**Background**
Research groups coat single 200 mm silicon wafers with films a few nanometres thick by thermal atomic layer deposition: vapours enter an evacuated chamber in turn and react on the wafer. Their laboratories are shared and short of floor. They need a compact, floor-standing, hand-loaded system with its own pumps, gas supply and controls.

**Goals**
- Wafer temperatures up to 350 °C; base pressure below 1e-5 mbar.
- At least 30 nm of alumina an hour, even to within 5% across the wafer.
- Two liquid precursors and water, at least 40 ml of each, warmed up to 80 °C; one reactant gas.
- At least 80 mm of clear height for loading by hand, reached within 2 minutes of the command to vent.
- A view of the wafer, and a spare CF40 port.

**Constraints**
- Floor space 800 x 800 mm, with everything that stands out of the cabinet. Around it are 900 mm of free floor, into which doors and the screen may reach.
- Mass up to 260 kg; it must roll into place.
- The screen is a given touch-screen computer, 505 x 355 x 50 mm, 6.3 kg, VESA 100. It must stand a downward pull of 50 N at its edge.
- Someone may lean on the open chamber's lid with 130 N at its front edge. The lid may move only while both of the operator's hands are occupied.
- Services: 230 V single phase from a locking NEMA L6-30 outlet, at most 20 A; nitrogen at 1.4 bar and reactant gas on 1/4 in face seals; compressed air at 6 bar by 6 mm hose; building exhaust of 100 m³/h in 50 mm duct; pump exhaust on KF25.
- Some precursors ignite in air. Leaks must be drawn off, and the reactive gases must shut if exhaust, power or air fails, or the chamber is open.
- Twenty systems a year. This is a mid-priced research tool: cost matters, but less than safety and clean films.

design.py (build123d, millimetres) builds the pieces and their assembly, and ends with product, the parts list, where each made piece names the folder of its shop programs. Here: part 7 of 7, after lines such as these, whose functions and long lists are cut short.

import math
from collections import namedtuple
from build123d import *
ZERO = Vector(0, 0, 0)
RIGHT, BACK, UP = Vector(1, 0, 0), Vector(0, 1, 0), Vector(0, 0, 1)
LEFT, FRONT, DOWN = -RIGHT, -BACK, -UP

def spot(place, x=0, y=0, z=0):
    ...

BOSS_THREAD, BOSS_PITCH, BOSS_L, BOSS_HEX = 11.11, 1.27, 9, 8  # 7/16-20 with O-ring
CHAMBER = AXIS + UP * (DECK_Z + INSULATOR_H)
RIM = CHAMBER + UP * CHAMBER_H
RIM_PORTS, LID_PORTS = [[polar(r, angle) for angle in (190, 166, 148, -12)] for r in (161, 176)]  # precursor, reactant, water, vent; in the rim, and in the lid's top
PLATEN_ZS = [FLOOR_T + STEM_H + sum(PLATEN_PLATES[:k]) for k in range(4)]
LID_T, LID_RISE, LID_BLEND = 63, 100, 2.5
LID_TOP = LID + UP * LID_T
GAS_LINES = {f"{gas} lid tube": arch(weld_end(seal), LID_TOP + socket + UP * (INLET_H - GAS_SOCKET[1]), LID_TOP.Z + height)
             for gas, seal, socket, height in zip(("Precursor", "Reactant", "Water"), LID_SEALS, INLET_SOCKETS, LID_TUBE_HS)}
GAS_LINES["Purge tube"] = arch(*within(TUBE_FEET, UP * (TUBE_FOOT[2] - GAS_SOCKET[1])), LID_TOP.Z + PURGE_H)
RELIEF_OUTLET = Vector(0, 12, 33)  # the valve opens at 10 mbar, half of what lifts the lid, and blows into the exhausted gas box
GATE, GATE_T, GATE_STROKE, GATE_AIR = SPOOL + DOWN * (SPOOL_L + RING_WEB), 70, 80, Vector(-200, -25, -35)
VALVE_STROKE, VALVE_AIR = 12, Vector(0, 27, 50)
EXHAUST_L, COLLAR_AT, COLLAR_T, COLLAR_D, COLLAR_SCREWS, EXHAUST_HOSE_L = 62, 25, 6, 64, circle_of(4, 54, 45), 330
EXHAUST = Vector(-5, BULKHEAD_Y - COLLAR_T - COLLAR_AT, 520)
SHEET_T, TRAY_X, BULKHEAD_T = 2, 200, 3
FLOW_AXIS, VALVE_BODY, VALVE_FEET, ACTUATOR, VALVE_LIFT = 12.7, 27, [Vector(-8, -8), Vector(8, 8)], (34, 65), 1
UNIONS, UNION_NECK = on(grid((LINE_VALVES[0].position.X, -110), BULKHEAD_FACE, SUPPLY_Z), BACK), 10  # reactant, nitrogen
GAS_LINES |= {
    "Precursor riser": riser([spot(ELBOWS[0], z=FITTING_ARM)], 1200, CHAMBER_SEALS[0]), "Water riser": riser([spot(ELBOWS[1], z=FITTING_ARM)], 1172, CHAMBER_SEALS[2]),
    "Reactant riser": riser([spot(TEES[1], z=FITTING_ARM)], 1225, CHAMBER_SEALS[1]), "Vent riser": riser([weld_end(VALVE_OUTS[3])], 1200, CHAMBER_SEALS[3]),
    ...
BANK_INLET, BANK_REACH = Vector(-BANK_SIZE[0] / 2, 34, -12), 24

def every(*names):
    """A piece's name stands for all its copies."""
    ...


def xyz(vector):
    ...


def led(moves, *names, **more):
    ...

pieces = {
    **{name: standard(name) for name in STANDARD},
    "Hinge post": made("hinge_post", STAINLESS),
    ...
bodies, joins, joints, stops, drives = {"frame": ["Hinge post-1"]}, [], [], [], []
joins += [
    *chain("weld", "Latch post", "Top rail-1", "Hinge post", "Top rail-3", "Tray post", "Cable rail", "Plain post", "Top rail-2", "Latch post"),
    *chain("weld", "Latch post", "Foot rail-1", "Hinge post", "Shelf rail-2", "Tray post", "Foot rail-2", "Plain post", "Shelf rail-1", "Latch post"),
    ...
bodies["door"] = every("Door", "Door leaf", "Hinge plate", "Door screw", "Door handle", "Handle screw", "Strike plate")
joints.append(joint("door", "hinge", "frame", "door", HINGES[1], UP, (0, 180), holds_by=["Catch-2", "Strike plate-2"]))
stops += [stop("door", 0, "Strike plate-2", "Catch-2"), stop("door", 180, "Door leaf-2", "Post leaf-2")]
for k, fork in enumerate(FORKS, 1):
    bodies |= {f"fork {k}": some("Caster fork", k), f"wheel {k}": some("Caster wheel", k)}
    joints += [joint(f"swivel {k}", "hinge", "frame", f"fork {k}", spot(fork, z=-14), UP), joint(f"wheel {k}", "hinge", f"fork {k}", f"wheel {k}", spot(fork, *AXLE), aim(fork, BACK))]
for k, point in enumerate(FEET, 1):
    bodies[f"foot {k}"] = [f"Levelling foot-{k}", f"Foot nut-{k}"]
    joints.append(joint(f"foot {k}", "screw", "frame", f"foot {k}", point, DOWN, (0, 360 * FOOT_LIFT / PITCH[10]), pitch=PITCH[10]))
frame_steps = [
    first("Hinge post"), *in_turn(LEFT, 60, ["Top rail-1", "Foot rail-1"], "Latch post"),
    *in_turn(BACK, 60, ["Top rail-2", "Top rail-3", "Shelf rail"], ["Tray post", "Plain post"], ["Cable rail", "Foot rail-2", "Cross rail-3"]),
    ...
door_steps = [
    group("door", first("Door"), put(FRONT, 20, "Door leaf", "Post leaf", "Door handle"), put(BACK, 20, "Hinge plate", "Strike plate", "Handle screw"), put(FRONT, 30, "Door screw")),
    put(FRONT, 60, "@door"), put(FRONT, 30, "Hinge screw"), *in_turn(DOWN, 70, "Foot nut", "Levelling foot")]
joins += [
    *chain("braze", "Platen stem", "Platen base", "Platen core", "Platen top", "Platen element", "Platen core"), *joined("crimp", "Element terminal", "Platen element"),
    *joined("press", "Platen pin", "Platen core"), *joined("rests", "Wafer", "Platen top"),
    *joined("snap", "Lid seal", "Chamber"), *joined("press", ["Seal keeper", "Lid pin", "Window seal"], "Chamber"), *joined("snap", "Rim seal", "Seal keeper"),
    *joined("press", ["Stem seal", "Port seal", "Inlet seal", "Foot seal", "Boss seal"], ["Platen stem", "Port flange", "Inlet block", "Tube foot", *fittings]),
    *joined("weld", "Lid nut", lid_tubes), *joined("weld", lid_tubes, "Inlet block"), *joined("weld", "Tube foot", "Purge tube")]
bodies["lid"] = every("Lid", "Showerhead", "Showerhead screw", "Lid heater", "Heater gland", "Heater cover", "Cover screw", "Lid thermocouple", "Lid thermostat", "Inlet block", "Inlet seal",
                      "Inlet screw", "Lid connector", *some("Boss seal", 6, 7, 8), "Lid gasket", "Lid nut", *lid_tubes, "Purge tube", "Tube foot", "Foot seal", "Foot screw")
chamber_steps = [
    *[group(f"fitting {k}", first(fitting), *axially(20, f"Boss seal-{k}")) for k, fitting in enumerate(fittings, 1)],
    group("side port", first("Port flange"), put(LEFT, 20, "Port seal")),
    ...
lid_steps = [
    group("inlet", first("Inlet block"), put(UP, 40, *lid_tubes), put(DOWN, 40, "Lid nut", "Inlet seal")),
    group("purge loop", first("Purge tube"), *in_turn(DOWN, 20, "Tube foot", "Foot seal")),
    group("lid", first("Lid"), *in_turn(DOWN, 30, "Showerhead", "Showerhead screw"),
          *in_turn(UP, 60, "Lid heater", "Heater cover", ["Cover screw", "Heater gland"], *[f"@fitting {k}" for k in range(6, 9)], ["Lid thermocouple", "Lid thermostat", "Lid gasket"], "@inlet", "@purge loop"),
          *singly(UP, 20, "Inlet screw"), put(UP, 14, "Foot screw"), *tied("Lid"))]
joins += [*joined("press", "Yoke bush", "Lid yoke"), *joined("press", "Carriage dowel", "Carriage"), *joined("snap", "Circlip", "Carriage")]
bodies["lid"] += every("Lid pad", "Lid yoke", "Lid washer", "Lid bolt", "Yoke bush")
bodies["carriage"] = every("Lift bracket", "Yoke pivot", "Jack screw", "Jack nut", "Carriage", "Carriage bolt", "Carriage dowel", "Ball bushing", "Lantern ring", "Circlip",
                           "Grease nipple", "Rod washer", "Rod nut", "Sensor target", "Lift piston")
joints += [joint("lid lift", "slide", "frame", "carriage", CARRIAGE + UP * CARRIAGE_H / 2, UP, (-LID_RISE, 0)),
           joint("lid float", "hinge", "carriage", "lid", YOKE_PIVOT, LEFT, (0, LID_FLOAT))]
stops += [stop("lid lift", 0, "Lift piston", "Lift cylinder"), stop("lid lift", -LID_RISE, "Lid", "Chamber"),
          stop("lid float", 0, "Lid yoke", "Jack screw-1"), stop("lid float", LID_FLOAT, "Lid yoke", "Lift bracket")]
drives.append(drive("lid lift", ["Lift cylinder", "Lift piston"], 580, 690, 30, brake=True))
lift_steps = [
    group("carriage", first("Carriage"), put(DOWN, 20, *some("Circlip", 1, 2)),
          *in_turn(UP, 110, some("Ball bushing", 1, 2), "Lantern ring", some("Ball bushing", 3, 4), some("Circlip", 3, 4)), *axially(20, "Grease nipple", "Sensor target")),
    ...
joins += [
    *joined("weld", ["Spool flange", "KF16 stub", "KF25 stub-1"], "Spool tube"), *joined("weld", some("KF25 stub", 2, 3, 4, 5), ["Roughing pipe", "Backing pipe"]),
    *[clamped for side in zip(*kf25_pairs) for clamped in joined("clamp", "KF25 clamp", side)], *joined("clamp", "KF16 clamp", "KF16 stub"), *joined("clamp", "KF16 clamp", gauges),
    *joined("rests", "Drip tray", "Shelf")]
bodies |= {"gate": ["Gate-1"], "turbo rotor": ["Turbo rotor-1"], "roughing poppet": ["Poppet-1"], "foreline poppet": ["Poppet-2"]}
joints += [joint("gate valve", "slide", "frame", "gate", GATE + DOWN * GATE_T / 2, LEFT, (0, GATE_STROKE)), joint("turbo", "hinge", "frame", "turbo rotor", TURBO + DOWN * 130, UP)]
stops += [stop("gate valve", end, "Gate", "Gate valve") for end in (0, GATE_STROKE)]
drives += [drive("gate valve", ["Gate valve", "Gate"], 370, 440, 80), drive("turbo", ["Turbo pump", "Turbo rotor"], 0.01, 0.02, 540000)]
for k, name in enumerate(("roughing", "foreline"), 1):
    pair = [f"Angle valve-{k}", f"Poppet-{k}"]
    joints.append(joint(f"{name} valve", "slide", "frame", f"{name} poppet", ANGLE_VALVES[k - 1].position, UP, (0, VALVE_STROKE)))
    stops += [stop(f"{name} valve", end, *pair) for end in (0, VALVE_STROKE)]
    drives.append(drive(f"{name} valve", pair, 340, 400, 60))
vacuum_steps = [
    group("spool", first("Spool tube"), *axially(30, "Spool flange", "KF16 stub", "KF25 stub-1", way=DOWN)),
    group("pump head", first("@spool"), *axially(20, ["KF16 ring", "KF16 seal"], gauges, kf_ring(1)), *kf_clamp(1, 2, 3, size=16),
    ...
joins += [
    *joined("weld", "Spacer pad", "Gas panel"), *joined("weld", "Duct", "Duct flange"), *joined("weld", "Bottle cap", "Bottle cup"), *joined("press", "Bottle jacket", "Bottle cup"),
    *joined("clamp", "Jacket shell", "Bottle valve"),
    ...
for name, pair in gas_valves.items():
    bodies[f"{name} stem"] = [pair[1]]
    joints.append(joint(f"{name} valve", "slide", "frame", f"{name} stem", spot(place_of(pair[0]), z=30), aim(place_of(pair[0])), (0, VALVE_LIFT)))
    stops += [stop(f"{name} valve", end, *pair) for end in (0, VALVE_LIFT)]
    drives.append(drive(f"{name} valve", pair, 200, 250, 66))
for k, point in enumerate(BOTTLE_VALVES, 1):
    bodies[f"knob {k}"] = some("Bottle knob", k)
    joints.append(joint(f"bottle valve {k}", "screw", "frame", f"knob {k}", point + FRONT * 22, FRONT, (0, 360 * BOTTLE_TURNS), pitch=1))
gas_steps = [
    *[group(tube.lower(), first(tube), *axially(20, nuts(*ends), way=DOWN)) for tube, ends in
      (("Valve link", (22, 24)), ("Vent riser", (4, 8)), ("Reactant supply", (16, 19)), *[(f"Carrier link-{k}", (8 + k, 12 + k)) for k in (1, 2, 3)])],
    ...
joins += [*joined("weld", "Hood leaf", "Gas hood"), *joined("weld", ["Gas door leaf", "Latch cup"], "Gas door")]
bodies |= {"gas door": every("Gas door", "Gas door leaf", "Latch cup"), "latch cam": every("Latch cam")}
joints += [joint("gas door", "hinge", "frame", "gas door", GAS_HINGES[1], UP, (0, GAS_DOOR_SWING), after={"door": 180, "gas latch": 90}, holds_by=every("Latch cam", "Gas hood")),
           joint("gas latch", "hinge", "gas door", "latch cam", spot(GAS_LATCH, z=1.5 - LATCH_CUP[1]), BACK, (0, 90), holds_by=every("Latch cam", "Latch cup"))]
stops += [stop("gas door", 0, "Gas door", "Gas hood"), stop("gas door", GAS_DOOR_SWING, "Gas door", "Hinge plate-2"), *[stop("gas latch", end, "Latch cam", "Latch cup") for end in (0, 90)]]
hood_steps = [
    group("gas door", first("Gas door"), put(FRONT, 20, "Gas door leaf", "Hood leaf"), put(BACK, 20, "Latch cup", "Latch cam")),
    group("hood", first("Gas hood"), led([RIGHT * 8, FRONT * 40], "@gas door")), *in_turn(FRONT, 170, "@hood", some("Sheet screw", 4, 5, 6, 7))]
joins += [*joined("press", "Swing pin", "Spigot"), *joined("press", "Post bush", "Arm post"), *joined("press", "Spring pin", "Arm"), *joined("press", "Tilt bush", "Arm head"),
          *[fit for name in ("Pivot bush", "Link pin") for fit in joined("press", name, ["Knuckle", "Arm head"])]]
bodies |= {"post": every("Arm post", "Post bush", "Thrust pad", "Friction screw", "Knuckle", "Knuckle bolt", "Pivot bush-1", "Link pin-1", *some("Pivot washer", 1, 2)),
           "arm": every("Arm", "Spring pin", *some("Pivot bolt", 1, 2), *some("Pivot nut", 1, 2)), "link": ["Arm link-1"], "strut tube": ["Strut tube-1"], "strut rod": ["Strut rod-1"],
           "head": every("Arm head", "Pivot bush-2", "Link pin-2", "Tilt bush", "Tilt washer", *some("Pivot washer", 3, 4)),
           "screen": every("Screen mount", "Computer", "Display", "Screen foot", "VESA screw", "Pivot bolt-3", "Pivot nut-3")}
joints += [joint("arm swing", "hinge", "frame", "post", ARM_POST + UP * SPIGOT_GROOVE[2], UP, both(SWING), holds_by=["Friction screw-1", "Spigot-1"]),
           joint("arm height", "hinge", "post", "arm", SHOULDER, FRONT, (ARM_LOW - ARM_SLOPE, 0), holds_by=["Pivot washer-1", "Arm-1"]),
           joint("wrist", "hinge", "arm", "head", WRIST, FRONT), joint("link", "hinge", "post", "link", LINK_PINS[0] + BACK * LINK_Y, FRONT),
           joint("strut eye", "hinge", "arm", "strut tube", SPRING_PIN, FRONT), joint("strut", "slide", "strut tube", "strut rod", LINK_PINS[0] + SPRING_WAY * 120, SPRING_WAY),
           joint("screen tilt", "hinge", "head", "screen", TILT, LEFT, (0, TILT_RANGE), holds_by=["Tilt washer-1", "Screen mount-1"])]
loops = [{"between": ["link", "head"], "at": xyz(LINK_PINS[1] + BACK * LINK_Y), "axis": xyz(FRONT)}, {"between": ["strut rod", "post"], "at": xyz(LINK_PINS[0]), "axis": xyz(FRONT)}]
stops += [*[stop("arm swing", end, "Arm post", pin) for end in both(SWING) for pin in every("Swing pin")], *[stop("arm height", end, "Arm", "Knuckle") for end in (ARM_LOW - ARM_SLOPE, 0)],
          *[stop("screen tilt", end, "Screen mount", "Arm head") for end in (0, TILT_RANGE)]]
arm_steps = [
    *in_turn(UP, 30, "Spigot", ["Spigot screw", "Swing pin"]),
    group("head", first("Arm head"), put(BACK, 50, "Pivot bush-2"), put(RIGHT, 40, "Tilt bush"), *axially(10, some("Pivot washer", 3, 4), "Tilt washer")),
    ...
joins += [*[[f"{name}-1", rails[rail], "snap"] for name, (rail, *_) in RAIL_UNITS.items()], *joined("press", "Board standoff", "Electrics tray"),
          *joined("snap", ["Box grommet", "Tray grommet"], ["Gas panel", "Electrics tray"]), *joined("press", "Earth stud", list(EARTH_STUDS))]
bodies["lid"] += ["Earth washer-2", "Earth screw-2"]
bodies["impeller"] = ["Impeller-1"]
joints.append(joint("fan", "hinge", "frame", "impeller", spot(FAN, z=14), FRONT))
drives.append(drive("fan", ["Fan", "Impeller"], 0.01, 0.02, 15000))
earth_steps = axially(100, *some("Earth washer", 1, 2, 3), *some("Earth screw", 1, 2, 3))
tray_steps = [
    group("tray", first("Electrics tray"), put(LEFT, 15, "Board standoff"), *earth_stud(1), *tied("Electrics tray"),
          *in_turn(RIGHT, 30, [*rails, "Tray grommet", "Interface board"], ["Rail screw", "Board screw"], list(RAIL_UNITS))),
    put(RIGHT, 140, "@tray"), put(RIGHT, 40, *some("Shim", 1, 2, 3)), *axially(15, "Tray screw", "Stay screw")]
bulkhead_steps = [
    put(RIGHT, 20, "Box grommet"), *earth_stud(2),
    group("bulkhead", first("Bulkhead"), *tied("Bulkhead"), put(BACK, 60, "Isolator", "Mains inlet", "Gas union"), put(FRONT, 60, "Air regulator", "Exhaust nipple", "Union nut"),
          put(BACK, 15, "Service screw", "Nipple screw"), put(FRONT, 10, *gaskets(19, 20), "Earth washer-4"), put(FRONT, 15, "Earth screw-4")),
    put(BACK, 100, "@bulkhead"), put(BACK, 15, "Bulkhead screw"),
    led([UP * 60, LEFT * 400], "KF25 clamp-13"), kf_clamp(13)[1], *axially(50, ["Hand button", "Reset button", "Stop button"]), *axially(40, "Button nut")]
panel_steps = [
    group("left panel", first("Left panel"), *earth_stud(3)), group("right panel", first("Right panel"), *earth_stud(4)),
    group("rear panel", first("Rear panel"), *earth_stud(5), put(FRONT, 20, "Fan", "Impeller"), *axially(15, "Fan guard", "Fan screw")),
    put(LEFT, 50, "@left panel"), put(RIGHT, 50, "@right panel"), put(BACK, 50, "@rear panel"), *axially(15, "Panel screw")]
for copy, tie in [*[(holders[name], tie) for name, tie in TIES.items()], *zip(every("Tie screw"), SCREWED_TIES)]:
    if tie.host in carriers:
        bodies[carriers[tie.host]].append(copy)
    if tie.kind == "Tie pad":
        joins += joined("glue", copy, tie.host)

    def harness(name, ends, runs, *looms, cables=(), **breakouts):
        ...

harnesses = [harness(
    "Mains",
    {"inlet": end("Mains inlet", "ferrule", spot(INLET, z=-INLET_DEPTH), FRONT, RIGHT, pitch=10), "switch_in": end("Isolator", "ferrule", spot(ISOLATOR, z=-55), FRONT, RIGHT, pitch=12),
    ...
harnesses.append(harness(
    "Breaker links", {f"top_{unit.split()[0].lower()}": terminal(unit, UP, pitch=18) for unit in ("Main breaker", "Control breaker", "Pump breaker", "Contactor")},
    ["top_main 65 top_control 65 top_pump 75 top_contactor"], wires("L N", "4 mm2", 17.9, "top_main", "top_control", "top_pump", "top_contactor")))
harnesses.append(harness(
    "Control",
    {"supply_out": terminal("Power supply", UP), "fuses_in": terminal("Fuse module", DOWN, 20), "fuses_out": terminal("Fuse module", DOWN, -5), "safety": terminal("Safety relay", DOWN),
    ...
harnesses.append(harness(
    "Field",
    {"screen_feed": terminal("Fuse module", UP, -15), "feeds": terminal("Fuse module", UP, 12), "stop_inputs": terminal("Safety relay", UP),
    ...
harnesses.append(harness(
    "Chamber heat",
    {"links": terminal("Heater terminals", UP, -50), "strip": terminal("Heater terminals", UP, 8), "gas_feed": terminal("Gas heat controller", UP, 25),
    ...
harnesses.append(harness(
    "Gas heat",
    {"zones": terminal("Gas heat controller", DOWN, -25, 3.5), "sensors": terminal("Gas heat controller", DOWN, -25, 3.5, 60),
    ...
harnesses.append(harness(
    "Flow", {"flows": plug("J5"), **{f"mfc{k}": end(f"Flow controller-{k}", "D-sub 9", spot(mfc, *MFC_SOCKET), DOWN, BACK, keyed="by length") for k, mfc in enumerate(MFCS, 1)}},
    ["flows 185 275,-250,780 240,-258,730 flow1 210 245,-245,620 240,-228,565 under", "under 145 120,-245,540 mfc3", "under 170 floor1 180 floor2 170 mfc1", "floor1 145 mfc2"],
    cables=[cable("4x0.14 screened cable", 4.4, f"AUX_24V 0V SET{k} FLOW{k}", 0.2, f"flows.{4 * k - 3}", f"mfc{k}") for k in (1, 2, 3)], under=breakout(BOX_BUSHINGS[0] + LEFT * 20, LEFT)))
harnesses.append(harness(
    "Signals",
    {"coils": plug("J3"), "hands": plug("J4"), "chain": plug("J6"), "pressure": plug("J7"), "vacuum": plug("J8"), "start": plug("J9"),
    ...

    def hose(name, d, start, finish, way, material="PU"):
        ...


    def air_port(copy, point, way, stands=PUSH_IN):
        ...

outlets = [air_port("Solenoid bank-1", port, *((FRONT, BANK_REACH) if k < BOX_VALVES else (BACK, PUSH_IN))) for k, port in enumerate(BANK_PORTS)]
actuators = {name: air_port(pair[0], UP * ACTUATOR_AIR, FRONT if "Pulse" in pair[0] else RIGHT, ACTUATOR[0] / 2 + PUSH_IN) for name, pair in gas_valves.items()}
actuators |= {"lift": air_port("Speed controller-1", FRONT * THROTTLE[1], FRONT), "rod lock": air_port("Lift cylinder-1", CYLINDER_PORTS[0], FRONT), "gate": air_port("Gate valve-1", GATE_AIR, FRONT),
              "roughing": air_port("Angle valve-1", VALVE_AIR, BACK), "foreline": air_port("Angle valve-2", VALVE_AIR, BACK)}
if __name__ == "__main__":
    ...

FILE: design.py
    # Each port has its coil's number: 1 to 4 hang on the gas interlock, and 12, the 5/3 valve, on the hand buttons. The hot pulse valves take PTFE hose.
    air_ways = {
        "reactant": "port1 370 -185,-250,1125 -244,-262,1080 -248,-250,950 reactant", "first precursor": "port2 155 -160,-275,1100 first", "second precursor": "port3 145 -108,-276,1102 second",
        "water": "port4 240 -40,-290,1105 water", "first carrier": "port5 355 -60,-258,1095 -42,-250,950 carrier1", "second carrier": "port6 460 -20,-262,1120 80,-262,1090 90,-250,950 carrier2",
        "vent": "port7 500 -20,-240,1125 130,-245,1100 160,-255,950 vent", "rod lock": "port8 410 -145,-65,1050 -125,65,950 lock", "foreline": "port9 275 -131,-65,1060 -115,60,1005 foreline",
        "gate": "port10 75 gate", "roughing": "port11 215 -42,-85,1150 -10,-115,1225 roughing", "lift": "port12 615 -50,-72,1050 -125,-45,890 -130,40,750 lift"}
    harnesses += [hose(name.capitalize(), 4, outlet, actuators[name], way, "PTFE" if "Pulse" in actuators[name]["on"] else "PU") for outlet, (name, way) in zip(outlets, air_ways.items())]
    harnesses.append(hose("Supply", 6, air_port("Air regulator-1", DOWN * (BULKHEAD_T + 44), DOWN), air_port("Solenoid bank-1", BANK_INLET, LEFT), "regulator 285 shelf1 495 -272,-130,280 air1 218 air2 390 -255,-136,1060 feed"))
    harnesses.append(harness(
        "Relief line", {"relief": air_port("Relief valve-1", RELIEF_OUTLET, BACK), "box": air_port("Relief union-1", ZERO, UP)}, ["relief 350 165,65,1185 165,-45,1130 box"],
        cables=[{"kind": "PTFE hose 8", "d": 8, "from": "relief", "to": "box"}]))

    # ---------------------------------------------------------------- the product
    def carriers_at(lift):
        return {f"{name} carrier valve": lift for name in ("first", "second")}

    lines = [name for name in GAS_LINES] + ["Valve link", "Carrier link", "Vent link", "Manifold", "Bottle cap", "Bottle cup"]
    product = {
        "name": "Compact atomic layer deposition system", "yearly": 20, "pieces": pieces, "bodies": bodies, "joins": joins, "joints": joints, "stops": stops, "loops": loops,
        "drives": drives, "tools": [{"on": "Platen top-1", "at": xyz(CHAMBER + UP * PLATEN_ZS[3]), "payload_kg": 0.06}], "harnesses": harnesses,
        "order": [*frame_steps, *chamber_steps, *lid_steps, *lift_steps, *earth_steps, *vacuum_steps, *tray_steps, *gas_steps, *bulkhead_steps, *arm_steps,
                  *hood_steps, *panel_steps, *door_steps, led([UP * 70, FRONT * 400], "Wafer")],
        "show": [{"move": {"lid lift": -LID_RISE, "arm swing": -20, "arm height": -20, "screen tilt": 10}, "seconds": 2},
                 {"move": {"roughing valve": VALVE_STROKE, "fan": 720}, "seconds": 0.3},
                 {"move": {"roughing valve": 0, "foreline valve": VALVE_STROKE, "gate valve": GATE_STROKE, "turbo": 1440}, "seconds": 0.4},
                 {"move": {"gate valve": 0, "foreline valve": 0, "roughing valve": VALVE_STROKE, **carriers_at(VALVE_LIFT)}, "seconds": 0.3},
                 *[{"move": {f"{gas} valve": lift}, "seconds": 0.1} for gas in ("first precursor", "water") for lift in (VALVE_LIFT, 0)],
                 {"move": {"roughing valve": 0, **carriers_at(0), "vent valve": VALVE_LIFT}, "seconds": 0.2},
                 {"move": {"lid lift": 0, "vent valve": 0, "arm swing": 0, "arm height": 0, "screen tilt": 0}, "seconds": 1.5}, {"move": {"door": 130}, "seconds": 0.8},
                 {"move": {"gas latch": 90}, "seconds": 0.2}, {"move": {"gas door": 100}, "seconds": 0.6}],
        "spec": {
            "grams": 227000,  # an estimate, with the pump's fluid
            "volts": 230, "watts": 3850, "wafer": 200, "range_c": [25, 400], "mbar": 1e-6, "bake_c": 120, "bar": 1.4, "meets": ["trimethylaluminium", "H2O", "O2", "N2"],
            "hot": {"Platen element-1": 450, **dict.fromkeys(every("Lid heater", "Wall heater"), 160), **dict.fromkeys(every("Block heater"), 180),
                    **dict.fromkeys(every("Precursor sleeve", "Water sleeve"), 150), **dict.fromkeys(every("Bottle jacket", "Jacket shell"), 110)},
            "flows": [{"of": "nitrogen", "bar": 1.4, "in": xyz(spot(UNIONS[1], z=BOSS_HEX + 10)), "out": xyz(RIM + port + DOWN * 3), "open": {valve: VALVE_LIFT}, "shut": {valve: 0}}
                      for valve, port in (("first carrier valve", RIM_PORTS[0]), ("second carrier valve", RIM_PORTS[1]), ("vent valve", RIM_PORTS[3]))],
            "loads": [{"on": "Lid-1", "newtons": 150, "way": xyz(DOWN), "at": xyz(LID_TOP + FRONT * 176)}],
            "vacuum": every("Chamber", "Lid", "Spool tube"),
            "wetted": every("Chamber", "Lid", "Showerhead", "Platen top", "Distributor", "Inlet block", "Seal keeper", "Spool tube", *lines),
            "mates": [["Platen top-1", "wafer pocket 200"], ["Port flange-1", "CF40 flange"], ["Port blank-1", "CF40 flange"], ["Screen mount-1", "VESA 100"],
                      *[[copy, "ISO-F63 flange"] for copy in every("Spool flange")], ["KF16 stub-1", "KF16 flange"], ["KF25 stub-1", "KF25 flange"],
                      ["Exhaust nipple-1", "KF25 flange", xyz(EXHAUST + BACK * EXHAUST_L), xyz(BACK)], ["Bottle cap-1", "face seal 1/4 male"]]}}
